Subject: self-driving UV-C robot for beds

We supply small appliances to a large household-goods manufacturer, which reopens our price every year. It wants a cordless robot that drives itself over beds and sofas and disinfects them with UV-C light, plus ultrasound at 30 to 50 kHz. We expect 50,000 a year and can pay 45 euros each. Motors and battery cells should be standard sizes with more than one source.

It may be 170 mm across, 60 mm high and 450 g at most. It works on loose sheets and on slopes of 10 degrees, at -10 to 60 °C. One charge should give three hours of treating the mattress, and a bed of 1.8 by 2 m should be covered once within ten minutes. It also drives under a sheet, and should then treat that sheet too.

It must not drive off an open bed edge, but should survive a 0.5 m fall onto carpet. A firm thumb, 50 N, on the light openings in the top must do no damage. The UV must go out when the robot is lifted, and no UV may shine upward unless something covers it.

Parked, it is a Bluetooth speaker and a power bank with a USB-A outlet of 2 A. While plugged in, it charges a phone of 250 g lying on it, at 5 W. It recharges from USB-C at 5 V, 2 A, within four hours.

Our existing hand cover grips the robot's underside by four 8 mm magnets. Seen from the robot's centre, they lie 43.5 mm to each side and 45 mm ahead, and 64.9 mm to each side and 12 mm behind. The robot must hang from it.

The maker is a plastics moulder with an electronics line. It has no two-shot moulding machine, and final assembly is by hand at benches.

**Design reasoning**

**Light, and the circle round it**

I start with the light, because it takes most of the energy and sets the diameter. Rows of UV-C LEDs would be thinner, but four rows with useful output would eat too much of 45 euros. I take cold-cathode quartz tubes, 6 x 86 mm and 2 W each: two face down, and two face up for the sheet. Each pair runs in series from its own inverter.

The lower pair draws 1.2 A at 3.7 V, or 4.4 W. I allow 1.4 W on average for driving and electronics, 5.8 W in all. Three hours need 17.4 Wh. Two 18650 cells of 2.5 Ah would hold 18.5 Wh, and 6% of ageing would use up that margin. So I take two of 3 Ah in the same size, side by side, for a higher price: 22.2 Wh. In parallel they charge simply from a 5 V inlet.

The rear lower lamp sets the diameter. Its well is 93 mm long and lies 48 mm behind the centre, so its corners stand 71 mm from the axis. With the rim outside them, the body comes to 150 mm.

The height is a stack: 17 mm under the belly, 2 of floor, 3.4 under the battery, 18.6 of battery, 0.5 of gap, 4.5 of speaker, 2 of air, 1.8 of charging coil and 2 of roof. That is 52 mm.

**Driving on something soft**

Four driven wheels would grip better. But a front pair in wells of 42 x 19 mm would have to stand outside the front lamp, just ahead of the rear pair. The wells would reach 76 mm from the axis, so the body would grow to nearly 160 mm. Four fixed wheels would also drag the sheet sideways in every turn, and cost two more motors. So there are two driven wheels behind the middle and one passive caster ahead. Three points always stand, so I need no suspension.

At 450 g the weight is 4.4 N. I assume a drag of 0.3 of that on bedding, 1.3 N, and a 10 degree slope adds 0.8 N. Each wheel then pushes 1.05 N at 19 mm radius, or 0.020 N m. An N20 gearmotor on 5 V gives 0.03 N m rated and 0.14 stalled. A 25 mm gearmotor would be stronger, but at 80 g or more apiece the pair would take the robot well past 450 g. The N20 is 10 mm high and lies in a hump of the belly, on a 2 mm floor, with its shaft at the wheel's centre. It turns at 83 rpm, which makes 0.165 m/s.

The acetal hub slides onto the motor's D shaft, and three crush ribs at the bottom of the bore grip it. A hollow rubber tyre with lugs and studs is stretched over the hub. The clamp that holds each motor also forms a closed arch over the wheel, so lint stays out of the body.

The caster's 16 mm roller trails its swivel by 5.7 mm. Between caster and axle a 12 mm acetal ball hangs 2.3 to 2.9 mm above a hard floor, depending on its play. It carries the belly over soft bedding. If the caster rolls over a bed edge, the robot tips only about 4 degrees onto the ball and should be able to back away.

Four infrared pairs look down: at the nose, 60 degrees to each side, and at the tail. Without the last, nothing would notice a bed edge behind or a lift by the tail. It hangs from the power board and looks through two holes in the belly. The front pair leads the caster's contact by at least 13 mm, or 0.08 s at full speed. Eight more pairs look ahead through a dark window. A gyro keeps the heading; encoders would add cost and tell little on slipping cloth.

**Shapes for the moulds**

At 50,000 a year, every plastic piece is moulded. Outer walls are 2 mm, inner ones 1.2 mm, and draft is mostly 0.6 degrees. Chassis, rim ring and top shell are PC-ABS. Reflectors are PC, because lamp heat comes on top of 60 °C air. The upper grilles are ASA, which stands light better, and are bonded into a 1 mm rebate from outside, so a thumb presses them onto the shell's ledge. Without two-shot moulding, the caster's TPE tread is a separate piece on an acetal core. The caster's stem and pin are cold-formed from steel wire.

For the hand cover, four 8 x 4 mm magnets lie at the given places behind 1.2 mm of floor. The cover's pull presses them onto that floor, so it doesn't load the glue. I estimate 6 N each, 24 N against 4.4 N of weight.

**Two halves, no wire between them**

A harness between the halves would need slack, and someone to tuck it in while closing the shell. Instead, fifteen spring pins under the upper boards meet gold pads on the lower ones. At 0.6 N each they push up with 9 N, which six case screws hold. Each half has its own inverter, so no high voltage crosses the seam. Lamp leads are silicone-insulated, the long ones lie in clips, and no lead crosses a moving joint.

The lower half takes magnets, ultrasonic emitters, sensor holders, ball, caster and drives, then lamps, rim ring, boards and window, and last the battery under its bracket. The upper half is fitted out on another bench. The shell comes down, six screws close it, and silicone plugs hide them. For a new battery the tamper seal, plugs and case screws come out, then four bracket screws.

Motors, cells, speaker, coil, charging module, sockets and screws are bought.

**What holds, and what I still owe**

- Size: met, 150 mm across of 170 allowed, and 52 mm high of 60.
- Mass: not shown yet. I estimate 414 g against 450. That leaves only 8%, so a complete robot has to be weighed.
- Price: not costed; parts, moulding and bench time must be added up against 45 euros before release. Tubes, a passive caster, small standard motors and no encoders serve it.
- Second source: met for motors and cell size, which are N20 and 18650. Two makers of 3 Ah cells released above 60 °C are still to be found.
- Three hours: 22.2 / 5.8 = 3.8 h with a new battery and light driving. Heavy bedding or 22% of ageing uses up the margin, so it is to be tested. With the upper lamps lit too, it falls to 2.2 h.
- Bed in ten minutes: to be tested. A strip 82 mm wide at 0.165 m/s covers 3.6 m² in 4.4 minutes, without overlap, turns or slowing under load.
- Slope: motor torque is met, with 0.020 N m needed of 0.03 rated. The tyres need a friction of about 0.7 on cloth, with the centre of mass taken at mid-body; to be tested, on loose sheets too, and under one, whose drag isn't in the sum. If they slip, weight has to move toward the axle.
- Temperature: to be tested. The battery charges only between 0 and 45 °C. In 60 °C air the lamps heat it past 60 °C, where many cells must stop discharging. So the pack is specified with cells released for more, and the controller reads its thermistor and stops lamps and drives at their limit. At -10 °C the battery holds less and the lamps give less UV-C, so run time and dose must be measured there too.
- Bed edge: to be tested. The pair at the tail sees only its middle, so the robot may reverse only over ground that it has just crossed.
- Fall: to be tested. The lamps sit in silicone cushions, and the battery is clamped under foam pads.
- Thumb: to be tested. Spread over two grille bars, 50 N gives 25 x 7.2 / 12 = 15 N mm in a section of 1.2 x 1.6 mm, or 29 MPa, against about 45 for ASA. At 60 °C it keeps only about 30, which leaves no margin, so the bars must be made deeper before the test. The rear grille lies behind the axle, so the robot tips back onto its rim. Near the grille's end one wheel then takes about two thirds of the 50 N, and its shaft sees about 160 MPa where the flat begins, a load that the motor's makers have to confirm.
- UV when lifted or uncovered: missed. The edge sensors and a covering sensor decide, and the lamps stay off unless the controller holds them on. The infrared emitters blink, and each receiver that sees its blinking keeps a timer on the main board running. When an edge receiver's timer stops, a gate cuts all lamps, and when the covering receiver's stops, the upper pair, even if the controller hangs; to be tested. But with only its nose or one side under a sheet, the robot may still shine at someone. It needs a covering pair at each end of both upper grilles. Their places in the sloping shell, their boards and the way of their signals to the main board are still to be worked out.
- Sheet above, ultrasound, Bluetooth: provided by the upper lamps, two piezo emitters and the audio board; their effect is to be tested.
- Phone pad and USB-A: 5 W and 2 A by the parts' ratings, one at a time; the 5 W through the 2 mm roof are to be tested. The 5 V converter has no light-load cut-off, so a forgotten switch drains the battery; a timed switch-off is still to be worked out.
- Recharge: about 3.6 hours by estimate, if nothing else draws power; to be tested.
- Hand cover: positions met; the pull is to be tested.
- Maker's limits: met, with no two-shot piece and two halves wired separately.

The dose is my largest doubt. A point lies under one 8.2 mm slot for 0.05 s a pass. Three hours make about 41 passes over a double bed, so two slots give it some 4 s. That must be measured before anyone claims a kill rate. The lower window bars are PC-ABS in direct UV-C and may chalk with age; an ageing test must show whether they need a more resistant plastic.

The model that follows doesn't have the four covering pairs at the grilles' ends or the deeper grille bars yet, and they hold up its release.

design.py (build123d, millimetres) builds the pieces and their assembly, and ends with product, the parts list, where each made piece names the folder of its shop programs. Its other words: bodies: what moves as one, the first standing still; joins: how the copies of a body hold; joints: a tree, each at 0 in the pose drawn; holds_by: the pair that keeps a setting, or hand, or load; stops: copies that meet at the end of a range; rolls: how it runs on the floor; cables: drawn only; order: each copy with the way it comes from, and how far; show: about six seconds of the product at work; slack: loose by nature, but captive; along: threaded on before the wire is fixed; carries: the load of its use; yearly: how many are made in a year; spec: the ratings, loads, sizes and flows of such a product; drives: what moves each axis; tolerances: datums, sizes and fits that matter, by piece. Part 1 of 3:

FILE: design.py
"""It stands on its wheels; the front is -y, its left side is +x."""
import math

from build123d import *


# ---- Housing
BODY_R = 75
BELLY = 17  # underside of chassis and rim ring above the floor
WALL = 2
THIN = 1.2  # inner walls and ribs
DECK = BELLY + WALL  # inner face of the chassis
SEAM = 24.3  # between rim ring and top shell
FLANK_LEAN = 4
DOME_ARCS = [(23.5, 62), (55, 76), (300, 79), (12, 90)]  # from the seam up: radius, and the slope of the normal at its end
DRAFT = 0.6
GAP = 0.1  # round the pieces that are set into the housing
PLATE_R, RIM_GAP = 73.1, 0.4
LEDGE_R = 71.3  # the rim ring's ledge rests on the chassis
RING_R = 72.4  # inside of the rim ring
RING_TABS = [-135, -105, -75, 75, 105, 135]  # degrees from the front; they centre the shell
LINE_W, LINE_DEPTH = 0.5, 0.3
LINES = [(3.1, 70, 3.7), (9.2, 65, 11.4), (15.3, 61, 18.8), (21.4, 58, 25.5), (27.4, 54, 32.2)]  # y, x where it flares, y at the rim
LINE_START_R = 33.3
OUTER_LINE_END = 40
PAD_D = 41  # charging pad
SOUND_RINGS = [(21.8, 1), (23.2, 1.1), (24.7, 1.4), (26.3, 1.6), (27.9, 1.4), (29.5, 1.1), (31, 1)]  # radius, hole
SOUND_HOLES = 40
BAND_L, BAND_H = 116.6, 6  # front window, seen from ahead
BAND_BACK = WALL + 0.45  # its flange lies this far under the skin
BAND_STOPS = [-40, -12, 12, 40]

# ---- Screws
SCREW_D, SCREW_L, PILOT, CLEAR = 2, 6, 1.6, 2.2  # inner screws
CASE_SCREW_D, CASE_SCREW_L, CASE_PILOT, CASE_CLEAR = 2.3, 8, 1.8, 2.6
BOSS_D, PILOT_DEPTH, CASE_PILOT_DEPTH = 4.4, 5.6, 7
EAR_R, EAR_T = 2.6, 1.4
CASE_SCREWS = [(x, y) for x in (-23.8, 23.8) for y in (-61.1, 61.1)] + [(-65.5, 0), (65.5, 0)]
CASE_SEAT, CASE_BORE, CASE_BOSS_D = 21.4, 4.8, 7.6
PLUG_D, PLUG_T = 7, 1
PLUG_BORE, PLUG_END = 5, BELLY + 2.3
SQUEEZE = 0.3  # on the diameter of silicone plugs and sleeves
SEAL_D, SEAL_AT = 10.5, (24, 60.4)

# ---- Drive
AXLE_Y, WHEEL_R, WHEEL_X = 21, 19, 49
TYRE_W, TREAD_R, TREAD_DEPTH, LUGS, LUG_SLANT = 14.8, 18.5, 1.2, 18, 39
STUD_D, STUD_X = 1.4, (2.2, 5.4)
RIM_R, RIM_T, RIM_RIB_R, BEAD_W, HUB_WEB = 12.8, 1, 14.2, 2, 3
BEAD_R = RIM_R - 0.3  # the tyre is stretched on
WELL_W, WELL_L, WELL_CORNER = 19, 42, 5
HUMP_Z, HUMP_W, HUMP_END_W, NOSE_X = 12, 16.8, 15, 42.8
BULGE_X, BULGE_Y, BULGE_R = 31.3, 7.8, 3.2
MOTOR_W, MOTOR_H, GEARBOX_L, CAN_L = 12, 10, 9, 15  # N20 gearmotor
SHAFT_D, SHAFT_FLAT, SHAFT_L = 3, 2.5, 10
HUB_PLAY, HUB_GRIP, HUB_RIB = 0.04, 0.07, (0.8, 2)  # the hub's bore slides on the shaft; three crush ribs (wide, long) grip it, and take 60 N at most to press
MOTOR_FACE = 38.3
MOTOR_TOP = WHEEL_R + MOTOR_H / 2
CLAMP_Y = 9.2
CLAMP_SCREWS = [(x, AXLE_Y + y) for x in (-BULGE_X, BULGE_X) for y in (-CLAMP_Y, CLAMP_Y)]
ARCH_R, ARCH_T = 20.2, 1.1

# ---- Caster and support ball
CASTER_Y, CASTER_TURN, TRAIL = -48.7, -22, 5.7
FORK_R, FORK_FLAT, FORK_GAP, FORK_W, LUG_R = 11.2, 9.6, 13.6, 22, 3.5
FORK_UNDER, FORK_TOP, HOOD_Z = 16.7, 18.3, 7.5
ROLLER_R, ROLLER_END_R, ROLLER_W, CORE_D, PIN_D = 8, 7.2, 12.4, 8.4, 2
PIN_HOLE, PIN_KNURL = PIN_D - 0.05, 3.5  # press fit, knurled in one lug
STEM_D, THRUST_Z, TOWER_TOP, STEM_TOP = 4, 21, 26, 28.2
STEM_HEAD_D, STEM_HEAD_T, THRUST_D = 5.8, 0.8, 7
CLIP_GROOVE, CLIP_D, CLIP_T, CLIP_Z = 3.2, 7, 0.6, TOWER_TOP + 0.3  # DIN 6799 3.2, for shafts of 4 to 5
BALL_D, BALL_Y, BALL_Z = 12, -18.4, 8.7
PLINTH_L, PLINTH_W, PLINTH_Z, SOCKET_D, MOUTH_Z = 32.8, 18.4, 12, 17, 5.2
BALL_SCREW_X, BALL_SCREW_Z = 12, DECK + 0.2
BALL_SCREWS = [(-BALL_SCREW_X, BALL_Y), (BALL_SCREW_X, BALL_Y)]
PANEL_R, PANEL_Y, PANEL_TAB_W, PANEL_TAB_Y, PANEL_LINE, PANEL_DEPTH = 20.4, -3.8, 18.4, 18.2, 0.8, 0.6

# ---- Lamps
LOWER_LAMPS, LOWER_Z = (-32, 48), 23.2
UPPER_LAMPS, UPPER_Z = (-40, 40), 38.2
LOWER_SLOT, LOWER_BARS, LOWER_PITCH, LOWER_BAR_W = (82, 8.2), 5, 15, 1.4
UPPER_SLOT, UPPER_BARS, UPPER_PITCH, UPPER_BAR_W = (85, 7.2), 13, 6.35, 1.2
TUBE_D, TUBE_L = 6, 86
CUSHION_D, CUSHION_X, CUSHION_L = 8, 36, 9
BOOT_D, BOOT_L = 2.8, 3.5  # the cushion's tail, over the joint of electrode and lead
LAMP_RINGS = (-4.5, 2.5)
TROUGH_L, TROUGH_R, SADDLE_X, SADDLE_R, LEAD_R = 90.4, 4.3, 43.1, 3.85, 1.5  # inside of the lamp wells
MIRROR_X = 35  # only the reflector's inside is metallised, and only this far: 8 short of the electrodes' wires
LAMP_EAR_X, LAMP_EAR_Y, LAMP_EAR_W, GUSSET = 22, 11.5, 7.4, (1.2, 4.4)
LOWER_LAMP_SCREWS = [(x, y - LAMP_EAR_Y) for y in LOWER_LAMPS for x in (-LAMP_EAR_X, LAMP_EAR_X)]
UPPER_LAMP_SCREWS = [(x, y - LAMP_EAR_Y) for y in UPPER_LAMPS for x in (-LAMP_EAR_X, LAMP_EAR_X)]
GRILLE_IN, GRILLE_OUT, GRILLE_KNEE, GRILLE_TIP, GRILLE_SHOULDER = 32.6, 47.3, 46, (54.4, 34.1), 46.5
GRILLE_SEAT, GRILLE_WELL = 1, (TROUGH_L + 2 * THIN + 0.3, 2 * (TROUGH_R + THIN) + 0.3, 2.5)  # the grille lies in a rebate of the shell, and its well hangs through
LAMP_LEAD_D, CLIP_SIZE = 1.2, (1.1, 3)  # silicone leads for 3 kV, each pushed between two prongs
ROOF_RUN_R, ROOF_RUN_Z, ROOF_CLIPS = 61.5, 40.3, (76, 97, 121, -97, -121)  # the upper lamps' leads
DECK_RUN_X, DECK_RUN_Z, DECK_CLIP_Y = 62.2, 24.3, 24  # the lower lamps' leads

# ---- Sensors, emitters and controls
EDGE_ANGLES = (0, -60, 60)
EDGE_W, EDGE_OUT, EDGE_IN, EDGE_T = 15, 73.7, 61.6, 1.1
EDGE_EAR_X, EDGE_EAR_Y, EDGE_EAR_R = 10.7, 61.8, 2.9
EDGE_FLAT_W, EDGE_FLAT_R = 19.6, 72
EYE_X, EYE_R, EYE_POCKET, EYE_BOX, EYE_BOX_TOP = 3, 67.8, (3.6, 6.2), (11.6, 8.4), 20.2
TAIL_EYE_R = 63  # the tail's pair stands further in, clear of the charge lights and USB sockets
HOOD_REACH = 2.7  # of the roof over each sensor
POST_SIZE, POST_X, POST_R, POST_Z = (1.7, 2.8), 6.85, 68.8, 15.5
POST_ROOT = (POST_SIZE[0], POST_SIZE[1] + 0.1)  # of the middle post
LED_D, LED_L, LED_PITCH = 3, 5.2, 2.54  # T-1 package
LED_FLANGE, SLEEVE_T = (3.8, 1), 0.2  # a black sleeve keeps each emitter's light from its receiver
EYE_BORE = LED_D + 2 * SLEEVE_T + 0.9  # room for the scatter of board, chassis and holder
WALL_EYES, WALL_EYE_R, WALL_EYE_X = [(-44, -30), (-16.5, -9), (9, 16.5), (30, 44)], 68.7, 2.2  # obstacle pairs in degrees, two to a channel
WALL_CELL, WALL_HOOD_ANGLE, WALL_HOOD_END = (2.8, 1.3), 49, -45.9  # a flat at each end, for the gate
WINDOW_T = 1.7
EMITTERS = [(-41, -12.6), (41, -12.6)]
EMITTER_D, EMITTER_H = 20, 2.4
HOLE_PITCH, HOLE_RINGS, HOLE_D, DIMPLE_R, DIMPLE_D = 1.85, 5, 0.9, 11.1, 1.4
SWITCH_Y, SWITCH_SLOT, SWITCH_TRAVEL, SWITCH_H, LEVER = 34.6, (11.6, 5.9), 2, 4.5, (2, 1.5, 4)
CONTROL_PLAY = 0.3  # round the switch cap at both ends of its travel, and over the start button's flange
BUTTON_Y, BUTTON_SIZE, BUTTON_TRAVEL, TACT_H = -59, (12.2, 11), 0.25, 4.3
TACT_Y = BUTTON_Y + 0.7  # switch and stem stand back, so that the button's low front skirt passes the switch's corners
COVER_EYES, COVER_STAND_OFF = [(-2.7, -50.4), (2.7, -50.4)], 6
STATUS_X, STATUS_Y, GUIDE_D, GUIDE_PIN_D = 2.7, 50, 1.5, 1.2
KEY_R, KEY_ANGLES, KEY_SIZE = 61.1, (-22.7, -7.6, 7.6, 22.7), (8.6, 7.8)
CHARGE_LIGHTS, CHARGE_Z, CHARGE_LED_Y = (-4.5, -1.5, 1.5, 4.5), 27.3, 68.4
GUIDE_PIPE_W, GUIDE_TIE_Y = 1.6, 71.2
MIC_Z = 32.3
MIC_D, MIC_H, MIC_Y, MIC_TILT = 4.6, 2.2, 70.3, 27  # the capsule in its boot lies on the wall behind its hole
USB_C, USB_C_ANGLE, USB_C_MOUTH = (8.94, 7.35, 3.26), -9, 74.1  # USB Type-C receptacle: wide, long, high; its mouth lies in the skin, so that the plug seats
USB_A, USB_A_ANGLE, USB_A_MOUTH = (13.1, 10, 5.72), 11.3, 72.8  # USB Standard-A receptacle, short body
MAGNET_D, MAGNET_T, MAGNET_Z = 8, 4, BELLY + THIN  # 6 N each on a like magnet in the hand cover, from which the robot hangs
MAGNETS = [(-43.5, -45), (43.5, -45), (-64.9, 12), (64.9, 12)]

# ---- Battery, speaker and coil
PACK_L, PACK_W, PACK_H, PACK_Y, PACK_Z = 67.6, 37.2, 18.6, -8.9, 22.4  # two 18650 cells in their sleeve, at the largest
CRADLE_X, FOAM_X = 25, 29
FOAM, FOAM_CORNER = (8, 18, 1.5), 1.5
BRACKET_Z, BRACKET_RIB, BRACKET_POST_D = PACK_Z + PACK_H + 1, 3, 4.2
BRACKET_X, BRACKET_YS = 36.3, (-24.05, 0.5)
BRACKET_SCREWS = [(x, y) for x in (-BRACKET_X, BRACKET_X) for y in BRACKET_YS]
SPEAKER_D, SPEAKER_H, SPEAKER_TOP = 36, 4.5, 46  # under the middle of the pad, 2 clear of the coil
SPEAKER_TURN, BAFFLE_R, WIRE_PASS, WIRE_PASS_AT = 60, 32.9, 4, (0, 22.5)
BAFFLE_PEG_R, BAFFLE_PEGS = 34.1, (-90, -30, 30, 90)
COIL_D, COIL_T, FERRITE_T = 40, 1.8, 0.8
PAD_MODULE, PAD_MODULE_T, PAD_MODULE_AT = (25, 14, 3), 1, (-0.8, 18.7)
COIL_HOLES, COIL_HOLE_D = [(x, WIRE_PASS_AT[1] + 0.6) for x in (-1, 1)], 1.1  # plated holes in the module, so that the leads are soldered from the shell's open side
THERMISTOR_PITCH, THERMISTOR_HOLE_Y, THERMISTOR_HOLE_D = 1.4, WIRE_PASS_AT[1] - 1.1, 0.6

# ---- Boards: underside, screws and sockets in the robot's frame
BOARD_T, AUDIO_T = 1.2, 1.6
LOW_BOARD_Z, MAIN_Z, INVERTER_Z, AUDIO_Z, KEY_Z, BUTTON_BOARD_Z = 23.2, 27.6, 30, 40.4, 36, 35
LOW_BOARD_R, BOSS_PASS = 70.3, 5.4
MAIN_SIZE, MAIN_Y, MAIN_NOTCH = (75, 29.6), 26.6, (11, 9, 3.6)  # notch for leads: x, wide, deep
MAIN_SCREWS = [(0, 16), (-33.5, 38), (33.5, 38)]
MAIN_RESTS, AUDIO_RESTS, REST_D = [(-35.8, 13.2), (35.8, 13.2)], [(-17, 29.5), (17, 29.5), (-34.9, 13)], 2.2  # posts behind the sockets
POWER_SCREWS = [(-31.5, 58), (31.5, 58)]
SENSOR_SCREWS = [(-35, -48.5), (35, -48.5)]
INVERTER_SIZE, INVERTER_AT, INVERTER_HOLES = (23, 32), (51.8, -15.5), [(8.2, -5.5), (8.2, 5.5)]
LOWER_INVERTER_SCREWS, UPPER_INVERTER_SCREWS = ([(side * (INVERTER_AT[0] + x), INVERTER_AT[1] + y) for x, y in INVERTER_HOLES] for side in (1, -1))  # each inverter stays in the half that has its lamps
TRANSFORMER, TRANSFORMER_AT = (13.2, 13.2, 7.5), (-4.5, 0)  # EPC13 core on its bobbin
AUDIO_SIZE, AUDIO_Y = (72, 22.3), 22.15
AUDIO_SCREWS = [(-32.5, 30.2), (32.5, 14.5)]
KEY_SCREWS = [(-16, 51.5), (16, 51.5)]
BUTTON_SCREWS = [(-11.5, -56), (11.5, -56)]
SWITCH_PINS, SWITCH_PEGS = (-2, 0, 2), (-4.1, 4.1)
SOCKET_H, POWER_SOCKET_H = 4.3, 6.1  # keyed wire-to-board sockets: of 1 or 1.25 mm pitch, and of 2 mm
LOW_SOCKET_Z = 1.5  # of the wires in a lying socket of 1 mm pitch
MAIN_SOCKETS = {"left motor": (7.5, 20), "right motor": (-7.5, 20), "left emitter": (13.5, 20), "right emitter": (-13.5, 20), "sensors": (26.5, 15.5),
                "lower lamps": (32, 21.2), "supply": (-18.6, 32), "control": (-8.5, 40.6)}
POWER_SOCKETS = {"battery": (11.7, 57.6), "main": (-12.2, 57.6), "control": (0, 56.4)}  # middles of the wired ways
PH_PITCH, ZH_PITCH = 2, 1.5  # JST plugs: PH for battery and supply, ZH for the emitters
SENSOR_SOCKET = (10, -58.8)
AUDIO_SOCKETS = {"keys": (-3, 30), "speaker": (-17, 11.8), "upper lamps": (-35.2, 22.4)}
KEY_SOCKET, MIC_SOCKET = (0, 52.7), (-8, 61)  # their mouths; the first lies 7.5 behind the reflector
INVERTER_SOCKETS, LAMP_PLUG_PITCH = {"feed": (-5.8, 13.3), "lamps": (-4.5, -13)}, 10  # on the board
# No lead crosses the seam: as the shell comes down, spring pins under its boards meet gold pads on the chassis' boards
CONTACT_PITCH, CONTACT_PAD = 2.54, 2
AUDIO_CONTACTS, BUTTON_CONTACTS = ((-27, 14.7), (5, 2)), ((-11.3, -61.7), (5, 1))  # middle, and pins along x and y
AUDIO_PINS, BUTTON_PINS = ["+5V", "GND", "GND", "TX", "RX", "+5V", "GND", "VBAT", "UPPER_ON", "UPPER_LIT"], ["+3V3", "GND", "IR_K", "COVER", "BUTTON"]
AUDIO_GAP, BUTTON_GAP, CONTACT_PRESS = AUDIO_Z - MAIN_Z - BOARD_T, BUTTON_BOARD_Z - LOW_BOARD_Z - BOARD_T, 0.7

UP = (Align.CENTER, Align.CENTER, Align.MIN)
DOWN = (Align.CENTER, Align.CENTER, Align.MAX)
CUT = Mode.SUBTRACT


# ================================================================ Shared features
def dome_points(inset):
    """Ends and middles of the dome's arcs, from the seam to the flat top, at this depth under the skin."""
    lean = math.radians(FLANK_LEAN)
    r, z = BODY_R - (SEAM - BELLY) * math.tan(lean) - inset * math.cos(lean), SEAM - inset * math.sin(lean)
    points = [(r, z)]
    for radius, end in DOME_ARCS:
        for slope in ((lean + math.radians(end)) / 2, math.radians(end)):
            points.append((r + (radius - inset) * (math.cos(slope) - math.cos(lean)), z + (radius - inset) * (math.sin(slope) - math.sin(lean))))
        (r, z), lean = points[-1], math.radians(end)
    return points


TOP = dome_points(0)[-1][1]
ROOF = TOP - WALL


def dome(inset, mode=Mode.ADD):
    """The whole body at this depth under its skin, from below the belly up."""
    points, foot = dome_points(inset), BELLY - 2
    flank = (points[0][0] + (points[0][1] - foot) * math.tan(math.radians(FLANK_LEAN)), foot)
    with BuildSketch(Plane.XZ) as section:
        with BuildLine():
            Polyline(points[-1], (0, points[-1][1]), (0, foot), flank, points[0])
            for k in range(0, len(points) - 1, 2):
                ThreePointArc(*points[k:k + 3])
        make_face()
    revolve(section.sketch, Axis.Z, mode=mode)


def pad(sketch, z0, z1, taper=0, mode=Mode.ADD):
    """Extrudes a plan from z0 to z1; it narrows on its way by the taper."""
    faces = [Pos(0, 0, z0) * (face if face.normal_at().Z > 0 else -face) for face in sketch.faces()]
    if taper and z1 < z0:
        mirror(extrude(faces, amount=z0 - z1, taper=taper, mode=Mode.PRIVATE), Plane.XY.offset(z0), mode=mode)
    else:
        extrude(faces, amount=z1 - z0, taper=taper, mode=mode)


def turned(points, axis=Axis.Z, plane=Plane.XZ, mode=Mode.ADD):
    """Revolves a profile of straight lines."""
    with BuildSketch(plane) as profile:
        with BuildLine():
            Polyline(*points, close=True)
        make_face()
    revolve(profile.sketch, axis, mode=mode)


def bosses(places, root, tip, d=BOSS_D, mode=Mode.ADD):
    """Drafted posts, d across at the tip."""
    wide = d / 2 + abs(tip - root) * math.tan(math.radians(DRAFT))
    with Locations(*[(x, y, min(root, tip)) for x, y in places]):
        Cone(*((wide, d / 2) if tip > root else (d / 2, wide)), abs(tip - root), align=UP, mode=mode)


def holes(places, z0, z1, d):
    with Locations(*[(x, y, min(z0, z1)) for x, y in places]):
        Cylinder(d / 2, abs(z1 - z0), align=UP, mode=CUT)


def pilots(places, mouth, floor, d=PILOT):
    """Drafted holes for thread-forming screws, d across at half their depth."""
    bosses(places, mouth, floor, d - abs(floor - mouth) * math.tan(math.radians(DRAFT)), CUT)


def rectangles(places, width, length, corner=0):
    with BuildSketch() as plan:
        with Locations(*places):
            RectangleRounded(width, length, corner) if corner else Rectangle(width, length)
    return plan.sketch


def round_nose(angle, x, r):
    """A place at radius r, turned from straight ahead by this angle."""
    return Rot(0, 0, angle) * Pos(x, -r)


def sector(angle):
    """A wedge from the robot's axis, so many degrees to each side of straight ahead."""
    reach = 100 * math.tan(math.radians(angle))
    with BuildSketch() as plan:
        Polygon((0, 0), (-reach, -100), (reach, -100), align=None)
    return plan.sketch


def lamp_windows(ys, slot, bars, pitch, bar):
    last = (bars - 1) / 2 * pitch + bar / 2
    with BuildSketch() as plan:
        with Locations(*[(0, y) for y in ys]):
            SlotOverall(*slot)
            Rectangle(2 * last, slot[1] + 2, mode=CUT)
        if (slot[0] - slot[1]) / 2 > last + 1:
            fillet([v for v in plan.vertices() if abs(abs(v.X) - last) < 0.01], 0.9)
        with Locations(*[(0, y) for y in ys]):
            with GridLocations(pitch, 0, bars - 1, 1):
                RectangleRounded(pitch - bar, slot[1], 0.9)
    return plan.sketch


def lamp_seats(y, z):
    """Half-round seats for a lamp's cushions, and notches for its leads."""
    with Locations((0, y, z)):
        Cylinder(SADDLE_R, 2 * SADDLE_X + 2, rotation=(0, 90, 0), mode=CUT)
        Cylinder(LEAD_R, TROUGH_L + 4 * THIN, rotation=(0, 90, 0), mode=CUT)


def well_room(y):
    """Plan of a lamp well's inside, between and beyond its two saddles."""
    with BuildSketch() as plan:
        with Locations((0, y)):
            Rectangle(TROUGH_L, 2 * TROUGH_R)
            with GridLocations(2 * SADDLE_X, 0, 2, 1):
                Rectangle(1, 4 * TROUGH_R, mode=CUT)
    return plan.sketch


def lead_clips(places):
    """Plan of the two prongs that grip a lamp's lead, which runs along each place's x."""
    thick, long = CLIP_SIZE
    return rectangles([place * Pos(0, side * (LAMP_LEAD_D - 0.1 + thick) / 2) for place in places for side in (-1, 1)], long, thick)


def edge_sensor_plan(angle, grow=0):
    """Outline of an edge sensor's holder; the one ahead has ears round the caster."""
    with BuildSketch() as plan:
        if angle:
            with Locations((0, -EDGE_IN + grow)):
                RectangleRounded(EDGE_W + 2 * grow, 20, 3.5 + grow, align=(Align.CENTER, Align.MAX))
        else:
            with Locations((0, -EDGE_EAR_Y)):
                Rectangle(EDGE_W + 2 * grow, 20, align=(Align.CENTER, Align.MAX))
                SlotCenterToCenter(2 * EDGE_EAR_X, 2 * (EDGE_EAR_R + grow))
            with Locations((0, CASTER_Y)):
                Circle(FORK_R + 1.8 - grow, mode=CUT)
            fillet([v for v in plan.vertices() if abs(abs(v.X) - EDGE_W / 2 - grow) < 0.01 and -70 < v.Y < -EDGE_EAR_Y], 2 - grow)
            fillet([v for v in plan.vertices() if abs(v.X) < EDGE_EAR_X - 0.5 and v.Y > -EDGE_EAR_Y], 3 + grow)
        Circle(EDGE_OUT + grow, mode=Mode.INTERSECT)
    return Rot(0, 0, angle) * plan.sketch


def grille_plan(grow=0):
    """Outline of the rear lamp grille."""
    half = [(GRILLE_KNEE, GRILLE_IN), GRILLE_TIP, (GRILLE_SHOULDER, GRILLE_OUT)]
    with BuildSketch() as plan:
        Polygon(*half, *[(-x, y) for x, y in half[::-1]], align=None)
        for (x, y), radius in zip(half, (30, 0.8, 13)):
            fillet([v for v in plan.vertices() if math.dist((abs(v.X), v.Y), (x, y)) < 0.01], radius)
        if grow:
            offset(amount=grow)
    return plan.sketch


def style_lines():
    """The grooves that run from the sound holes down both flanks."""
    rim = BODY_R + 0.5
    with BuildSketch() as plan:
        for y, flare, end in LINES:
            with BuildLine():
                run = Line((math.sqrt(LINE_START_R ** 2 - y ** 2), y), (flare, y))
                TangentArc(run @ 1, (math.sqrt(rim ** 2 - end ** 2), end), tangent=(1, 0))
                offset(amount=LINE_W / 2)
            make_face()
        with BuildLine():
            TangentArc((GRILLE_TIP[0] - 2, GRILLE_TIP[1] + 0.1), (math.sqrt(rim ** 2 - OUTER_LINE_END ** 2), OUTER_LINE_END), tangent=(4, 1))
            offset(amount=LINE_W / 2)
        make_face()
        mirror(about=Plane.XZ)
        mirror(about=Plane.YZ)
    return plan.sketch


def band(grow=0, mode=Mode.ADD):
    """The front window's outline, drawn out forward with its draft."""
    grow += 30 * math.tan(math.radians(DRAFT))
    with BuildSketch(Plane.XZ.offset(30)) as front:
        with Locations((0, SEAM)):
            RectangleRounded(BAND_L + 2 * grow, BAND_H + 2 * grow, 2.5 + grow)
    extrude(front.sketch, amount=50, taper=DRAFT, mode=mode)


def usb_notches(mode):
    """The two openings at the rear; they stand on the seam."""
    for (wide, _, high), angle, corner in ((USB_C, USB_C_ANGLE, 1.4), (USB_A, USB_A_ANGLE, 0.4)):
        with BuildSketch(Plane.XZ.rotated((0, 0, angle)).offset(-66)) as port:
            with Locations((0, SEAM + high + 0.35)):
                Trapezoid(wide + 1.3, high + 2, 86.5, align=(Align.CENTER, Align.MAX))
            fillet(port.vertices().group_by(Axis.Y)[-1], corner)
        extrude(port.sketch, amount=-40, mode=mode)


def rear_pins(mode):
    """The holes of the charge lights and the microphone."""
    with Locations(*[(x, 70, CHARGE_Z) for x in CHARGE_LIGHTS], (0, 69, MIC_Z)):
        Cylinder(GUIDE_D / 2, 8, rotation=(-90, 0, 0), align=UP, mode=mode)


def button_plan(grow=0):
    with BuildSketch() as plan:
        with Locations((0, BUTTON_Y)):
            Ellipse(BUTTON_SIZE[0] / 2 + grow, BUTTON_SIZE[1] / 2 + grow)
    return plan.sketch


# ================================================================ Housing
def make_chassis():
    hood_top = EYE_BOX_TOP + THIN
    with BuildPart() as chassis:
        with BuildSketch(Plane.XY.offset(BELLY)):
            Circle(PLATE_R)
            with Locations(*[round_nose(a, 0, EDGE_FLAT_R + 2) for a in EDGE_ANGLES]):
                Rectangle(EDGE_FLAT_W, 4, mode=CUT)
        extrude(amount=WALL)

        # Motor hump, with a bulge under each clamp screw
        with BuildSketch(mode=Mode.PRIVATE) as hump:
            with Locations((0, AXLE_Y)):
                Rectangle(2 * BULGE_X, HUMP_W)
                RectangleRounded(2 * WHEEL_X + 8, HUMP_END_W, 4)
                with GridLocations(2 * BULGE_X, 2 * BULGE_Y, 2, 2):
                    Circle(BULGE_R)
            fillet([v for v in hump.vertices() if abs(abs(v.X) - BULGE_X) < BULGE_R + 0.1 and abs(v.Y - AXLE_Y) < HUMP_W / 2 + 0.1], 4)
        with BuildPart() as swell:
            pad(hump.sketch, HUMP_Z, BELLY)
            draft(swell.faces().filter_by(lambda f: abs(f.normal_at().Z) < 0.5), Plane.XY.offset(BELLY), -2)
            fillet(swell.edges().group_by(Axis.Z)[0], 2.4)
        fillet([e for e in chassis.edges() if abs(e.center().Z - BELLY) < 0.01 and abs(e.center().Y - AXLE_Y) < 12 and abs(e.center().X) < 55], 1.8)

        # The line round the central panel climbs onto the hump
        with BuildSketch(mode=Mode.PRIVATE) as panel:
            for grow, mode in ((PANEL_LINE / 2, Mode.ADD), (-PANEL_LINE / 2, CUT)):
                with BuildSketch(mode=mode):
                    with Locations((0, PANEL_Y)):
                        Circle(PANEL_R + grow)
                    with Locations((0, PANEL_TAB_Y + grow)):
                        RectangleRounded(PANEL_TAB_W + 2 * grow, 12, 1.4 + grow, align=(Align.CENTER, Align.MAX))
        sunk = Pos(0, PANEL_DEPTH, PANEL_DEPTH) * chassis.part
        with BuildPart(mode=CUT):
            pad(panel.sketch, HUMP_Z - 1, BELLY + 1)
            add(sunk, mode=CUT)

        # Wheel wells; the hump's noses reach into the hubs
        with BuildPart(mode=CUT):
            pad(rectangles([(-WHEEL_X, AXLE_Y), (WHEEL_X, AXLE_Y)], WELL_W, WELL_L, WELL_CORNER), HUMP_Z - 1, DECK + 1)
            with BuildSketch(Plane.YZ) as nose:
                with Locations((AXLE_Y, DECK + 2)):
                    Trapezoid(HUMP_END_W + 0.3, 11, 88, rotation=180, align=(Align.CENTER, Align.MIN))
            extrude(amount=NOSE_X, both=True, mode=CUT)

        # Raised inside: lamp wells, sensor hoods, caster tower, seats, cradles and posts
        pad(rectangles([(0, y) for y in LOWER_LAMPS], TROUGH_L + 2 * THIN + 0.2, 2 * (TROUGH_R + THIN) + 0.2, 1), DECK, LOWER_Z, DRAFT)
        hood_in, hood_out = EYE_R - EYE_BOX[1] / 2 - THIN - GAP, EYE_R + HOOD_REACH
        pad(rectangles([round_nose(a, 0, (hood_in + hood_out) / 2) for a in EDGE_ANGLES], EYE_BOX[0] + 2 * (THIN + GAP), hood_out - hood_in), DECK, hood_top)
        bosses([(0, CASTER_Y)], DECK, FORK_TOP + 1.9, 2 * FORK_R + 3.6)
        bosses([(0, CASTER_Y)], DECK, THRUST_Z + 1.4, THRUST_D + 3.3)
        bosses([(0, CASTER_Y)], THRUST_Z, TOWER_TOP, STEM_D + 3.4)
        bosses(EMITTERS, DECK, DECK + 2, EMITTER_D + 2.4)
        bosses(MAGNETS, DECK, DECK + 1.5, MAGNET_D + 2.2)
        with BuildPart():
            pad(rectangles([(x, PACK_Y + y) for x in (-CRADLE_X, CRADLE_X) for y in (-10.5, 10.5)], THIN + 0.2, 12), DECK, PACK_Z + 2.6, DRAFT)
            with BuildSketch(Plane.YZ):
                with Locations((PACK_Y, PACK_Z + PACK_H / 2)):
                    SlotOverall(PACK_W + 0.2, PACK_H)
            extrude(amount=PACK_L / 2, both=True, mode=CUT)
        bosses(CASE_SCREWS, DECK, LOW_BOARD_Z, CASE_BOSS_D)
        bosses(BALL_SCREWS, DECK, BALL_SCREW_Z, BOSS_D + 2.8)
        bosses([(0, BALL_Y)], BELLY, BALL_Z + BALL_D / 2 + 0.2, 7)  # the ball bears on it
        bosses(BRACKET_SCREWS, DECK, BRACKET_Z, BRACKET_POST_D)
        pad(rectangles([(x, BRACKET_YS[0] - 1.3) for x in (-BRACKET_X, BRACKET_X)], BRACKET_POST_D + 0.6, 2.6), DECK, LOWER_Z, DRAFT)  # they tie the front posts to the lamp well
        bosses(MAIN_RESTS, DECK, MAIN_Z, REST_D)
        pad(lead_clips([Pos(side * DECK_RUN_X, DECK_CLIP_Y) * Rot(0, 0, 90) for side in (-1, 1)]), DECK, DECK_RUN_Z + 1.2, DRAFT)
        posts = [(CLAMP_SCREWS, MOTOR_TOP), (LOWER_LAMP_SCREWS, LOWER_Z), (POWER_SCREWS + SENSOR_SCREWS, LOW_BOARD_Z), (MAIN_SCREWS[1:], MAIN_Z), (LOWER_INVERTER_SCREWS, INVERTER_Z)]
        for places, top in posts:
            bosses(places, DECK, top)

        # The motors' bed, with a stop behind each motor
        bed = WHEEL_R - MOTOR_H / 2
        with BuildSketch(Plane.YZ):
            with Locations((AXLE_Y, bed)):
                Trapezoid(MOTOR_W + 0.35, DECK - bed + 0.01, 89, rotation=180, align=(Align.CENTER, Align.MAX))
        extrude(amount=NOSE_X + 1, both=True, mode=CUT)
        tail = MOTOR_FACE - GEARBOX_L - CAN_L - 3 * GAP - THIN / 2
        pad(rectangles([(-tail, AXLE_Y), (tail, AXLE_Y)], THIN, MOTOR_W + 1), bed - 0.5, bed + 2.2)
        bosses(MAIN_SCREWS[:1], bed, MAIN_Z)
        pilots(MAIN_SCREWS[:1], MAIN_Z, MAIN_Z - PILOT_DEPTH)
        for places, top in posts:
            pilots(places, top, max(top - PILOT_DEPTH, BELLY + 0.9))
        pilots(BRACKET_SCREWS, BRACKET_Z, BRACKET_Z - PILOT_DEPTH)

        # Lamp windows
        for y in LOWER_LAMPS:
            pad(well_room(y), LOWER_Z, DECK, DRAFT, CUT)
            lamp_seats(y, LOWER_Z)
        pad(lamp_windows(LOWER_LAMPS, LOWER_SLOT, LOWER_BARS, LOWER_PITCH, LOWER_BAR_W), BELLY, DECK + 0.5, mode=CUT)

        # Edge sensors: a recess, a room for the holder's box, and three posts
        for a in EDGE_ANGLES:
            pad(edge_sensor_plan(a, GAP), BELLY, BELLY + EDGE_T, mode=CUT)
        pad(rectangles([round_nose(a, 0, EYE_R + 2) for a in EDGE_ANGLES], EYE_BOX[0] + 2 * GAP, EYE_BOX[1] + 2 * GAP + 4), BELLY, EYE_BOX_TOP, DRAFT, CUT)
        with Locations(*[round_nose(a, x, EYE_R) * Pos(0, 0, BELLY) for a in EDGE_ANGLES for x in (-EYE_X, EYE_X)]):
            Cylinder(EYE_BORE / 2, 6, align=UP, mode=CUT)
        holes([(-EYE_X, TAIL_EYE_R), (EYE_X, TAIL_EYE_R)], BELLY, DECK, EYE_BORE)  # the tail's pair looks straight through the floor
        with BuildPart() as guards:
            pad(rectangles([round_nose(a, 0, EYE_R) for a in EDGE_ANGLES], POST_ROOT[0] - 0.02, POST_ROOT[1], 0.7), EYE_BOX_TOP + 0.3, POST_Z, DRAFT)
            pad(rectangles([round_nose(a, x, POST_R) for a in EDGE_ANGLES for x in (-POST_X, POST_X)], POST_SIZE[0] + 0.2, POST_SIZE[1], 0.6), BELLY + EDGE_T + 0.3, POST_Z, DRAFT)
            fillet(guards.edges().group_by(Axis.Z)[0], 0.4)

        # Caster recess and bearing
        holes([(0, CASTER_Y)], BELLY, FORK_TOP + 0.3, 2 * FORK_R + 0.8)
        holes([(0, CASTER_Y)], BELLY, THRUST_Z, THRUST_D + 0.7)
        bosses([(0, CASTER_Y)], THRUST_Z, TOWER_TOP, STEM_D + 0.15, CUT)

        # Switch slot, magnet seats, ball housing's bosses and screws, case screws
        with BuildSketch(Plane.XY.offset(BELLY)):
            with Locations((0, SWITCH_Y)):
                SlotOverall(*SWITCH_SLOT)
        extrude(amount=WALL, mode=CUT)
        holes(MAGNETS, MAGNET_Z, DECK + 1.5, MAGNET_D + 2 * GAP)
        holes([(0, BALL_Y)], DECK, BELLY - 0.7, 4)
        holes(BALL_SCREWS, BELLY, BALL_SCREW_Z - THIN, BOSS_D + 0.3)
        holes(BALL_SCREWS, BELLY, BALL_SCREW_Z, CLEAR)
        holes(CASE_SCREWS, BELLY, BELLY + PLUG_T, PLUG_D + 2 * GAP)
        holes(CASE_SCREWS, BELLY, PLUG_END + 0.2, PLUG_BORE)
        bosses(CASE_SCREWS, PLUG_END, CASE_SEAT, CASE_BORE, CUT)
        holes(CASE_SCREWS, BELLY, LOW_BOARD_Z, CASE_CLEAR)

        # Ultrasound grilles
        holes(EMITTERS, DECK, DECK + 2, EMITTER_D + 0.1)
        pattern = [Location(), *[spot for ring in range(1, HOLE_RINGS + 1) for spot in PolarLocations(ring * HOLE_PITCH, 6 * ring)]]
        with Locations(*[(x, y, BELLY) for x, y in EMITTERS]):
            with PolarLocations(DIMPLE_R, 6 * HOLE_RINGS, 6):
                Cone(DIMPLE_D / 2, DIMPLE_D / 2 - 0.25, 0.4, align=UP, mode=CUT)
            with Locations(*pattern):
                Cylinder(HOLE_D / 2, WALL, align=UP, mode=CUT)
    return chassis.part


def make_rim_ring():
    ledge_top, step_r = DECK + THIN, PLATE_R + RIM_GAP
    with BuildPart() as ring:
        turned([(step_r, BELLY), (BODY_R, BELLY), dome_points(0)[0], (RING_R + 0.1, SEAM), (RING_R, ledge_top), (LEDGE_R, ledge_top), (LEDGE_R, DECK), (step_r, DECK)])
        with BuildPart():  # it steps in beside each edge sensor, which clocks it on the chassis
            pad(rectangles([round_nose(a, 0, EDGE_FLAT_R + RIM_GAP + 1) for a in EDGE_ANGLES], EDGE_FLAT_W - 2 * RIM_GAP, 2), BELLY, DECK)
            dome(1, Mode.INTERSECT)
        with BuildPart(mode=CUT):  # the ledge gives way to the sensors
            pad(rectangles([round_nose(a, 0, LEDGE_R) for a in EDGE_ANGLES], EYE_BOX[0] + 4, 6), BELLY, ledge_top)
            Cylinder(RING_R, TOP, align=UP, mode=Mode.INTERSECT)
        for a in EDGE_ANGLES:
            pad(edge_sensor_plan(a, RIM_GAP), BELLY, BELLY + EDGE_T + 2 * GAP, mode=CUT)
        with BuildPart():  # tabs, each a pair of ribs
            turned([(LEDGE_R - 0.3, DECK), (RING_R + 0.5, DECK), (RING_R + 0.5, SEAM), (RING_R - 0.05, SEAM), (RING_R - 0.15, SEAM + 1.2), (LEDGE_R - 0.15, SEAM + 1.2)])
            with BuildPart(mode=Mode.INTERSECT):
                pad(rectangles([round_nose(a, x, LEDGE_R) for a in RING_TABS for x in (-3, 3)], THIN + 0.1, 6), DECK, SEAM + 2, DRAFT)
        pad(rectangles([round_nose(a, 0, LEDGE_R - 0.4) for a in BAND_STOPS], 4, 2), DECK, ledge_top)  # stops behind the window
        pad(rectangles([round_nose(a, 0, LEDGE_R - 0.9) for a in BAND_STOPS], 4, 1), ledge_top, ledge_top + 2)
        band(GAP / 2, CUT)
        with BuildPart(mode=CUT):
            pad(style_lines(), BELLY - 1, SEAM + 1)
            dome(LINE_DEPTH, CUT)
    return ring.part


def make_top_shell():
    with BuildPart() as shell:
        dome(0)
        dome(WALL, CUT)
        split(bisect_by=Plane.XY.offset(SEAM))
        with BuildPart():
            bosses(CASE_SCREWS, TOP, LOW_BOARD_Z, BOSS_D + 0.2)
            bosses(AUDIO_RESTS, TOP, AUDIO_Z + AUDIO_T, REST_D)
            bosses([tuple(round_nose(a, 0, BAFFLE_PEG_R).position)[:2] for a in BAFFLE_PEGS], TOP, ROOF - 2.4, REST_D)
            pad(lead_clips([round_nose(a, 0, ROOF_RUN_R) for a in ROOF_CLIPS]), ROOF_RUN_Z + 4, ROOF_RUN_Z - 1.1, DRAFT)
            posts = [(UPPER_LAMP_SCREWS, UPPER_Z), (UPPER_INVERTER_SCREWS, INVERTER_Z + BOARD_T), (AUDIO_SCREWS, AUDIO_Z + AUDIO_T), (KEY_SCREWS, KEY_Z + BOARD_T), (BUTTON_SCREWS, BUTTON_BOARD_Z + BOARD_T)]
            for places, foot in posts:
                bosses(places, TOP, foot)
            dome(WALL / 2, Mode.INTERSECT)
        pilots(CASE_SCREWS, LOW_BOARD_Z, LOW_BOARD_Z + CASE_PILOT_DEPTH, CASE_PILOT)
        for places, foot in posts:
            pilots(places, foot, foot + PILOT_DEPTH)

        with BuildSketch(mode=Mode.PRIVATE) as marks:  # grooves, the pad's ring and the touch keys
            add(style_lines())
            Circle(PAD_D / 2 + 0.2)
            Circle(PAD_D / 2 - 0.2, mode=CUT)
            with Locations(*[round_nose(180 + a, 0, KEY_R) for a in KEY_ANGLES]):
                Ellipse(KEY_SIZE[0] / 2, KEY_SIZE[1] / 2)
        with BuildPart(mode=CUT):
            extrude(Pos(0, 0, SEAM - 1) * marks.sketch, amount=TOP)
            dome(LINE_DEPTH, CUT)

        with BuildPart(mode=CUT):  # rebates for the grilles, and openings for their wells
            for turn in (0, 180):
                pad(Rot(0, 0, turn) * grille_plan(), UPPER_Z, TOP + 1)
            dome(GRILLE_SEAT, CUT)
        pad(rectangles([(0, y) for y in UPPER_LAMPS], *[size + GAP for size in GRILLE_WELL]), UPPER_Z, TOP + 1, mode=CUT)
        pad(button_plan(), 36, TOP, mode=CUT)
        holes(COVER_EYES, 42, TOP, LED_D + 2 * SLEEVE_T + 0.3)
        holes([(-STATUS_X, STATUS_Y), (STATUS_X, STATUS_Y)], 42, TOP, GUIDE_D)
        with BuildPart(mode=CUT):
            band(GAP / 2)
            dome(WALL + 1, CUT)
        with BuildPart(mode=CUT):
            usb_notches(Mode.ADD)
            dome(WALL + 1, CUT)
        rear_pins(CUT)
        with BuildSketch(Plane.XY.offset(ROOF - 2)):
            for k, (radius, d) in enumerate(SOUND_RINGS):
                with PolarLocations(radius, SOUND_HOLES, k % 2 * 180 / SOUND_HOLES):
                    Circle(d / 2)
        extrude(amount=WALL + 3, mode=CUT)
    return shell.part


def make_lamp_grille():
    """It is set in from outside and bonded; a push on it goes straight into the shell's ledge."""
    y = UPPER_LAMPS[1]
    with BuildPart() as grille:
        pad(rectangles([(0, y)], *GRILLE_WELL), TOP, UPPER_Z, DRAFT)  # lamp well
        dome(GRILLE_SEAT / 2, Mode.INTERSECT)
        with BuildPart():  # face
            pad(grille_plan(-GAP), UPPER_Z, TOP)
            dome(0, Mode.INTERSECT)
            dome(GRILLE_SEAT, CUT)
        with BuildPart(mode=CUT):
            pad(well_room(y), UPPER_Z, TOP - 2, DRAFT)
            dome(1.6, Mode.INTERSECT)
        lamp_seats(y, UPPER_Z)
        pad(lamp_windows([y], UPPER_SLOT, UPPER_BARS, UPPER_PITCH, UPPER_BAR_W), UPPER_Z + 1, TOP + 1, mode=CUT)
    return grille.part


def make_front_window():
    with BuildPart() as window:
        band(0.8)  # flange
        dome(BAND_BACK, Mode.INTERSECT)
        with BuildPart():
            band(-GAP / 2)
            dome(0, Mode.INTERSECT)
        dome(BAND_BACK + 1, CUT)
        with BuildPart(mode=CUT):
            band(-THIN)
            dome(WINDOW_T, Mode.INTERSECT)
    return window.part


def wall_cells():
    """Plan of the obstacle sensors' cells, one for each emitter and each receiver."""
    return rectangles([round_nose(a, x, WALL_EYE_R + 2) for pair in WALL_EYES for a in pair for x in (-WALL_EYE_X, WALL_EYE_X)], WALL_CELL[0], 9)


def make_sensor_hood():
    """Black comb over the obstacle sensors. It is bonded to the window, and a fin parts each emitter from its receiver right up to the pane."""
    floor, edge, inner = LOW_BOARD_Z + BOARD_T, LOW_BOARD_R + 0.3, WALL_EYE_R - 0.3
    ceiling, fin = floor + WALL_CELL[1], 2 * WALL_EYE_X - WALL_CELL[0]
    fins = rectangles([round_nose(a, 0, WALL_EYE_R + 1.6) for pair in WALL_EYES for a in pair], fin, 6)
    with BuildPart() as hood:
        turned([(inner, floor), (BODY_R, floor), (BODY_R, ceiling + 0.15), (edge, ceiling + 0.15), (edge, ceiling + 1), (inner, ceiling + 1)])
        pad(sector(WALL_HOOD_ANGLE), floor, TOP, mode=Mode.INTERSECT)
        split(bisect_by=Plane.XZ.offset(-WALL_HOOD_END))
        pad(wall_cells(), floor, ceiling, mode=CUT)
        with BuildPart(mode=CUT):  # the cells are open above where they reach into the window
            pad(wall_cells(), floor, ceiling + 1)
            Cylinder(edge, TOP, align=UP, mode=CUT)
        pad(rectangles([round_nose(0, 0, EYE_R)], 2 * EYE_X + LED_PITCH + 2, 2.4), floor, ceiling + 1, mode=CUT)  # the front edge sensor's solder joints
        pad(fins, floor, ceiling + 0.15)
        with BuildPart():  # ahead of the board the fins reach down
            pad(fins, floor - 1.4, floor)
            Cylinder(edge, TOP, align=UP, mode=CUT)
            Cylinder(dome_points(WINDOW_T)[0][0] - 0.05, TOP, align=UP, mode=Mode.INTERSECT)
        dome(WINDOW_T, Mode.INTERSECT)
    return hood.part


def make_start_button():
    foot = BUTTON_BOARD_Z + BOARD_T + TACT_H
    with BuildPart() as button:
        pad(button_plan(0.8), 34, TOP)  # flange
        dome(WALL + CONTROL_PLAY, Mode.INTERSECT)
        with BuildPart():
            pad(button_plan(-0.2), 34, TOP)
            dome(0, Mode.INTERSECT)
        dome(WALL + CONTROL_PLAY + 1, CUT)
        with BuildPart(mode=CUT):
            pad(button_plan(-1.4), 34, TOP)
            dome(1.4, Mode.INTERSECT)
        with BuildPart():  # stem
            bosses([(0, TACT_Y)], TOP, foot, 2.2)
            dome(0.7, Mode.INTERSECT)
    return button.part


def make_switch_cap():
    """Its origin is the middle of its slide face on the chassis."""
    long, wide = SWITCH_SLOT[0] - SWITCH_TRAVEL - 2 * CONTROL_PLAY, SWITCH_SLOT[1] - 2 * CONTROL_PLAY
    top = MAIN_Z - SWITCH_H - DECK - CONTROL_PLAY
    with BuildPart() as cap:
        with BuildSketch():
            SlotOverall(long, wide)
        extrude(amount=-WALL - 0.9)
        fillet(cap.edges().group_by(Axis.Z)[0], 0.3)
        with Locations((0, 0, -WALL - 0.9)):
            with GridLocations(1.15, 0, 6, 1):
                Box(0.45, wide + 1, 1.2, mode=CUT)
        pad(rectangles([(0, 0)], long + 6, wide + 2.4, 1), 0, THIN)
        pad(rectangles([(0, 0)], LEVER[0] + 2 * THIN, LEVER[1] + 2 * THIN, 0.5), THIN, top)
        pad(rectangles([(0, 0)], LEVER[0] - 0.04, LEVER[1] - 0.04), -0.4, top, mode=CUT)
    return cap.part


def make_status_guide():
    with BuildPart() as guide:
        pad(rectangles([(0, STATUS_Y)], 2 * STATUS_X + 2.8, 2.2, 0.5), TOP, KEY_Z + BOARD_T + 1.4, DRAFT)
        dome(WALL, Mode.INTERSECT)
        with BuildPart():
            with Locations((-STATUS_X, STATUS_Y, 44), (STATUS_X, STATUS_Y, 44)):
                Cylinder(GUIDE_PIN_D / 2, 6, align=UP)
            dome(0, Mode.INTERSECT)
    return guide.part


def make_charge_guide():
    """Four light pipes on a thin tie. Each stands over its LED, and a face at 45 degrees turns the light into its pin."""
    half, foot = GUIDE_PIPE_W / 2, LOW_BOARD_Z + BOARD_T + 1.2
    prism = [(CHARGE_LED_Y - 1.1, foot), (BODY_R, foot), (BODY_R, CHARGE_Z + half), (CHARGE_LED_Y + half, CHARGE_Z + half), (CHARGE_LED_Y - 1.1, CHARGE_Z - 1.1)]
    with BuildPart() as guide:
        with BuildSketch(*[Plane.YZ.offset(x) for x in CHARGE_LIGHTS]):
            Polygon(*prism, align=None)
        extrude(amount=half, both=True)
        with Locations((0, GUIDE_TIE_Y, foot)):
            Box(2 * CHARGE_LIGHTS[-1] + GUIDE_PIPE_W + 1, 3, CHARGE_Z + half - foot, align=(Align.CENTER, Align.MIN, Align.MIN))
        dome(WALL, Mode.INTERSECT)
        with BuildPart():
            with Locations(*[(x, 71, CHARGE_Z) for x in CHARGE_LIGHTS]):
                Cylinder(GUIDE_PIN_D / 2, 5, rotation=(-90, 0, 0), align=UP)
            dome(0, Mode.INTERSECT)
    return guide.part

def make_screw_plug():
    with BuildPart() as plug:
        Cylinder(PLUG_D / 2, PLUG_T, align=UP)
        fillet(plug.edges().group_by(Axis.Z)[0], 0.25)
        Cylinder((PLUG_BORE + SQUEEZE) / 2, PLUG_END - BELLY, align=UP)
        chamfer(plug.edges().group_by(Axis.Z)[-1], 0.3)
        holes([(0, 0)], PLUG_T, PLUG_T + 2, 2.8)
    return plug.part


def edge_holder(angle):
    """Black holder of an emitter and a receiver, drawn straight ahead. It is bonded into its recess, over the chassis' three posts."""
    eyes = [(-EYE_X, -EYE_R), (EYE_X, -EYE_R)]
    with BuildPart() as holder:
        pad(Rot(0, 0, -angle) * edge_sensor_plan(angle), BELLY, BELLY + EDGE_T)
        pad(rectangles([(0, -EYE_R)], *EYE_BOX, 0.5), BELLY + EDGE_T, EYE_BOX_TOP)
        pad(rectangles(eyes, *EYE_POCKET), BELLY, EYE_BOX_TOP - EDGE_T, mode=CUT)
        holes(eyes, BELLY, EYE_BOX_TOP, EYE_BORE)
        pad(rectangles([(0, -EYE_R)], 2 * EYE_X, POST_ROOT[1] + 2 * GAP), BELLY, EYE_BOX_TOP, mode=CUT)
        pad(rectangles([(x * (POST_X + 0.5), -POST_R) for x in (-1, 1)], POST_SIZE[0] + 1.4, POST_SIZE[1] + 2 * GAP, 0.5), BELLY, BELLY + EDGE_T, mode=CUT)
    return holder.part


def make_front_sensor_holder():
    return edge_holder(EDGE_ANGLES[0])


def make_side_sensor_holder():
    return edge_holder(EDGE_ANGLES[2])


# ================================================================ Lamps
def make_reflector():
    """A trough along x, its rim on z = 0 through the lamp's axis. Its ends taper, to clear the wheel arches."""
    end, outer = TROUGH_L / 2, TROUGH_R + THIN
    inside = [(end, LEAD_R), (end - 0.1, TROUGH_R), (SADDLE_X + 0.55, TROUGH_R), (SADDLE_X + 0.45, SADDLE_R), (SADDLE_X - 0.45, SADDLE_R), (SADDLE_X - 0.55, TROUGH_R)]
    half = [(CUSHION_X + 4, outer), (end + THIN - 0.2, outer - 0.4), (end + THIN, LEAD_R), *inside]
    ears, (thick, high) = [(-LAMP_EAR_X, LAMP_EAR_Y), (LAMP_EAR_X, LAMP_EAR_Y)], GUSSET
    with BuildPart() as reflector:
        with BuildSketch():
            with Locations(*[(x, y + EAR_R) for x, y in ears]):
                RectangleRounded(LAMP_EAR_W, LAMP_EAR_Y + EAR_R, 1.5, align=(Align.CENTER, Align.MAX))
        extrude(amount=EAR_T)
        with BuildSketch(*[Plane.YZ.offset(x + side * (LAMP_EAR_W - thick) / 2) for x, _ in ears for side in (-1, 1)]):
            Polygon((2, EAR_T), (LAMP_EAR_Y + 1, EAR_T), (3, high), align=None)
        extrude(amount=thick / 2, both=True)
        Cylinder(TROUGH_R + THIN / 2, TROUGH_L, rotation=(0, 90, 0), mode=CUT)
        turned([*half, *[(-x, r) for x, r in half[::-1]]], Axis.X)
        split(bisect_by=Plane.XY)
        holes(ears, 0, EAR_T, CLEAR)
    return reflector.part


def make_lamp_cushion():
    """Its mouth lies on z = 0."""
    deep = TUBE_L / 2 - CUSHION_X
    with BuildPart() as cushion:
        Cylinder(CUSHION_D / 2, CUSHION_L, align=UP)
        Cylinder(BOOT_D / 2, CUSHION_L + BOOT_L, align=UP)
        holes([(0, 0)], 0, deep, TUBE_D - SQUEEZE)
        holes([(0, 0)], 0, CUSHION_L + BOOT_L, LAMP_LEAD_D + 0.1)
    return cushion.part


def make_lamp_tube():
    with BuildPart() as tube:
        Cylinder(TUBE_D / 2, TUBE_L)
        fillet(tube.edges().filter_by(GeomType.CIRCLE), 1)
        Cylinder(TUBE_D / 2 - 0.7, TUBE_L - 10, mode=CUT)
        Cylinder(0.4, TUBE_L, mode=CUT)
    return tube.part


def make_lamp_electrode():
    """A cold cathode on its wire, at the tube's +z end."""
    end = TUBE_L / 2
    with BuildPart() as electrode:
        turned([(0, end + 2), (0.4, end + 2), (0.4, end - 9), (1.1, end - 9), (1.1, end - 12.5), (0.8, end - 12.5), (0.8, end - 9.5), (0, end - 9.5)])
    return electrode.part


def make_lamp_ring():
    """Drawn as stretched over the tube. It is a bumper and seals nothing."""
    with BuildPart() as ring:
        Torus(TUBE_D / 2 + 0.48, 0.5)
    return ring.part


# ================================================================ Drive
def make_tyre():
    """A hollow tyre about x, with staggered chevron lugs and studs."""
    slant = math.radians(LUG_SLANT)
    pitch, middle = 360 / LUGS, 4.7

    def row(side, x, r, lag=0):
        """Tangent planes on the middle line of one side's lugs, x from the tyre's middle."""
        start = (lag + (side > 0) / 2) * pitch - math.degrees((x - STUD_X[0]) * math.tan(slant) / TREAD_R)
        return [Plane(Rot(start + k * pitch, 0, 0) * Pos(side * x, 0, -r)) for k in range(LUGS)]

    with BuildPart() as tyre:
        with BuildSketch() as section:
            with Locations((0, BEAD_R)):
                Rectangle(TYRE_W, TREAD_R - BEAD_R, align=(Align.CENTER, Align.MIN))
            fillet(section.vertices().group_by(Axis.Y)[-1], 1.2)
            fillet(section.vertices().group_by(Axis.Y)[0], 0.5)
            RectangleRounded(TYRE_W - 2 * BEAD_W, 2 * (TREAD_R - 2.4), 1, mode=CUT)
        revolve(axis=Axis.X)
        for side in (-1, 1):
            with BuildSketch(*row(side, middle, TREAD_R - TREAD_DEPTH, 0.5)):
                SlotCenterToCenter(7.6, 2.3, rotation=-side * LUG_SLANT)
            extrude(amount=-TREAD_DEPTH - 1, mode=CUT)
            with BuildSketch(*[plane for x in STUD_X for plane in row(side, x, WHEEL_R)]):
                Circle(STUD_D / 2)
            extrude(amount=WHEEL_R - TREAD_R + 0.3)
    return tyre.part


def make_wheel_hub():
    """About z, which points away from the motor; hollow toward it."""
    half, rib, web = TYRE_W / 2 - 0.1, TYRE_W / 2 - BEAD_W - 0.05, HUB_WEB
    mouth, shaft_end = MOTOR_FACE + 2.3 - WHEEL_X, MOTOR_FACE + SHAFT_L - WHEEL_X
    inside = RIM_R - RIM_T
    with BuildPart() as hub:
        turned([(0, mouth), (3.1, mouth), (3.3, web), (inside - 0.15, web), (inside, -half), (RIM_R, -half), (RIM_R, -rib), (RIM_RIB_R - 0.1, -rib), (RIM_RIB_R, 0), (RIM_RIB_R - 0.1, rib),
                (RIM_R, rib), (RIM_R, half), (inside, half), (inside - 0.1, web + 1.6), (3.4, web + 1.6), (3.3, half - 0.5), (0, half - 0.5)])
        with BuildSketch(Plane.XY.offset(web + 1.6)):  # spokes
            with PolarLocations((inside + 3) / 2, 6):
                Rectangle(inside - 2.4, THIN)
        extrude(amount=1.6)
        with BuildSketch(mode=Mode.PRIVATE) as bore:  # for the N20's 3 mm D shaft
            Circle((SHAFT_D + HUB_PLAY) / 2)
            with Locations((0, SHAFT_FLAT - (SHAFT_D - HUB_PLAY) / 2)):
                Rectangle(SHAFT_D, SHAFT_D, align=(Align.CENTER, Align.MIN), mode=CUT)
        pad(bore.sketch, mouth, shaft_end, mode=CUT)
        with BuildSketch(mode=Mode.PRIVATE) as ribs:  # at the bottom of the bore
            with PolarLocations(SHAFT_D / 2, 3, -90):
                Rectangle(1, HUB_RIB[0])
            Circle((SHAFT_D - HUB_GRIP) / 2, mode=CUT)
        pad(ribs.sketch, shaft_end - HUB_RIB[1], shaft_end)
        with Locations((0, 0, mouth)):
            Cone(SHAFT_D / 2 + 0.4, SHAFT_D / 2 - 0.6, 1, align=UP, mode=CUT)
        bosses([(0, 0)], half, shaft_end + THIN, 3.2, CUT)
    return hub.part


def arch_section(inset):
    """Half the wheel arch's section, this far under its outside."""
    inner, outer = MOTOR_FACE + GAP - WHEEL_X, WELL_W / 2 + THIN
    with BuildSketch() as outline:
        with Locations(((inner + outer) / 2, 0)):
            Trapezoid(outer - inner - 2 * inset, ARCH_R + ARCH_T - inset, 87.5, align=(Align.CENTER, Align.MIN))
        fillet(outline.vertices().group_by(Axis.Y)[-1], WELL_CORNER + 1 - inset)
    return outline.sketch


def make_motor_clamp():
    """Strap over the motor and closed arch over the wheel, about the wheel's centre."""
    inner, top = MOTOR_FACE + GAP - WHEEL_X, MOTOR_H / 2
    ears = [(BULGE_X - WHEEL_X, y) for y in (-CLAMP_Y, CLAMP_Y)]
    with BuildPart() as clamp:
        with BuildSketch():
            add(arch_section(0))
            add(arch_section(ARCH_T), mode=CUT)
        revolve(axis=Axis.X, revolution_arc=180)
        with BuildSketch(Plane.XY.offset(top)) as strap:
            with Locations((inner + 0.8, 0)):
                Rectangle(17, MOTOR_W + 1, align=(Align.MAX, Align.CENTER))
            with Locations((BULGE_X - WHEEL_X, 0)):
                SlotCenterToCenter(2 * CLAMP_Y, 2 * EAR_R, rotation=90)
            with Locations((BULGE_X - WHEEL_X, 0)):  # gussets at the ears
                Trapezoid(2 * (CLAMP_Y + EAR_R - 0.8), 6, 54, rotation=90, align=(Align.CENTER, Align.MIN))
        extrude(amount=EAR_T)
        holes(ears, top, top + EAR_T, CLEAR)
        pad(rectangles([(inner + 0.55, 0)], THIN, MOTOR_W + 2.6), top, 0, DRAFT)  # the gearbox's face stops here
        with Locations((inner, 0, 0)):
            Cylinder(2.3, 6, rotation=(0, 90, 0), mode=CUT)
    return clamp.part


def make_gearmotor_case():
    end = -GEARBOX_L - CAN_L
    with BuildPart() as motor:
        Box(MOTOR_W, MOTOR_H, 1.5, align=DOWN)  # front plate
        with Locations((0, 0, -5), (0, 0, 1 - GEARBOX_L)):
            Box(MOTOR_W, MOTOR_H, 1, align=DOWN)  # middle and rear plates
        with Locations((MOTOR_W / 2 - 1.1, 1.1 - MOTOR_H / 2, -0.5), (1.1 - MOTOR_W / 2, MOTOR_H / 2 - 1.1, -0.5)):
            Cylinder(1, GEARBOX_L - 1, align=DOWN)  # posts
        with Locations((-1.8, -1.8, 0.8 - GEARBOX_L), (2.6, 1.9, 0.8 - GEARBOX_L)):
            Cylinder(2.7, 1.8, align=UP)  # first gears
        with Locations((4.7, 2, -1)):
            Cylinder(1, 4.5, align=DOWN)  # last pinion
        Cylinder(2, 0.8, align=UP)
        Cylinder(SHAFT_D / 2 + 0.03, 4, mode=CUT)
        holes([(-4.5, 0), (4.5, 0)], -1.5, 0, 1.6)
        with BuildSketch(Plane.XY.offset(-GEARBOX_L)):
            Circle(MOTOR_W / 2)
            Rectangle(MOTOR_W + 1, MOTOR_H, mode=Mode.INTERSECT)
        extrude(amount=-CAN_L)
        with Locations((0, 0, end)):
            Cylinder(2.5, 1, align=DOWN)  # rear bearing
        with Locations((-4, 0, end), (4, 0, end)):
            Box(0.4, 1.8, 3, align=DOWN)  # terminals
    return motor.part


def make_gearmotor_shaft():
    with BuildPart() as shaft:
        with Locations((0, 0, -4.9)):
            Cylinder(SHAFT_D / 2, SHAFT_L + 4.9, align=UP)
        with Locations((0, SHAFT_FLAT - SHAFT_D / 2, 1)):
            Box(SHAFT_D, SHAFT_D, SHAFT_L, align=(Align.CENTER, Align.MIN, Align.MIN), mode=CUT)
        with BuildSketch(Plane.XY.offset(-4.5)):
            Circle(3.3)
            with PolarLocations(3.5, 22):
                Rectangle(0.9, 0.5)  # teeth of the last gear
        extrude(amount=2.9)
    return shaft.part


# ================================================================ Caster and ball
def roller_room(mode):
    pad(rectangles([(TRAIL - ROLLER_R - 0.7 + 20, 0)], 40, FORK_GAP + 0.3, 2), 0, FORK_UNDER, DRAFT, mode)
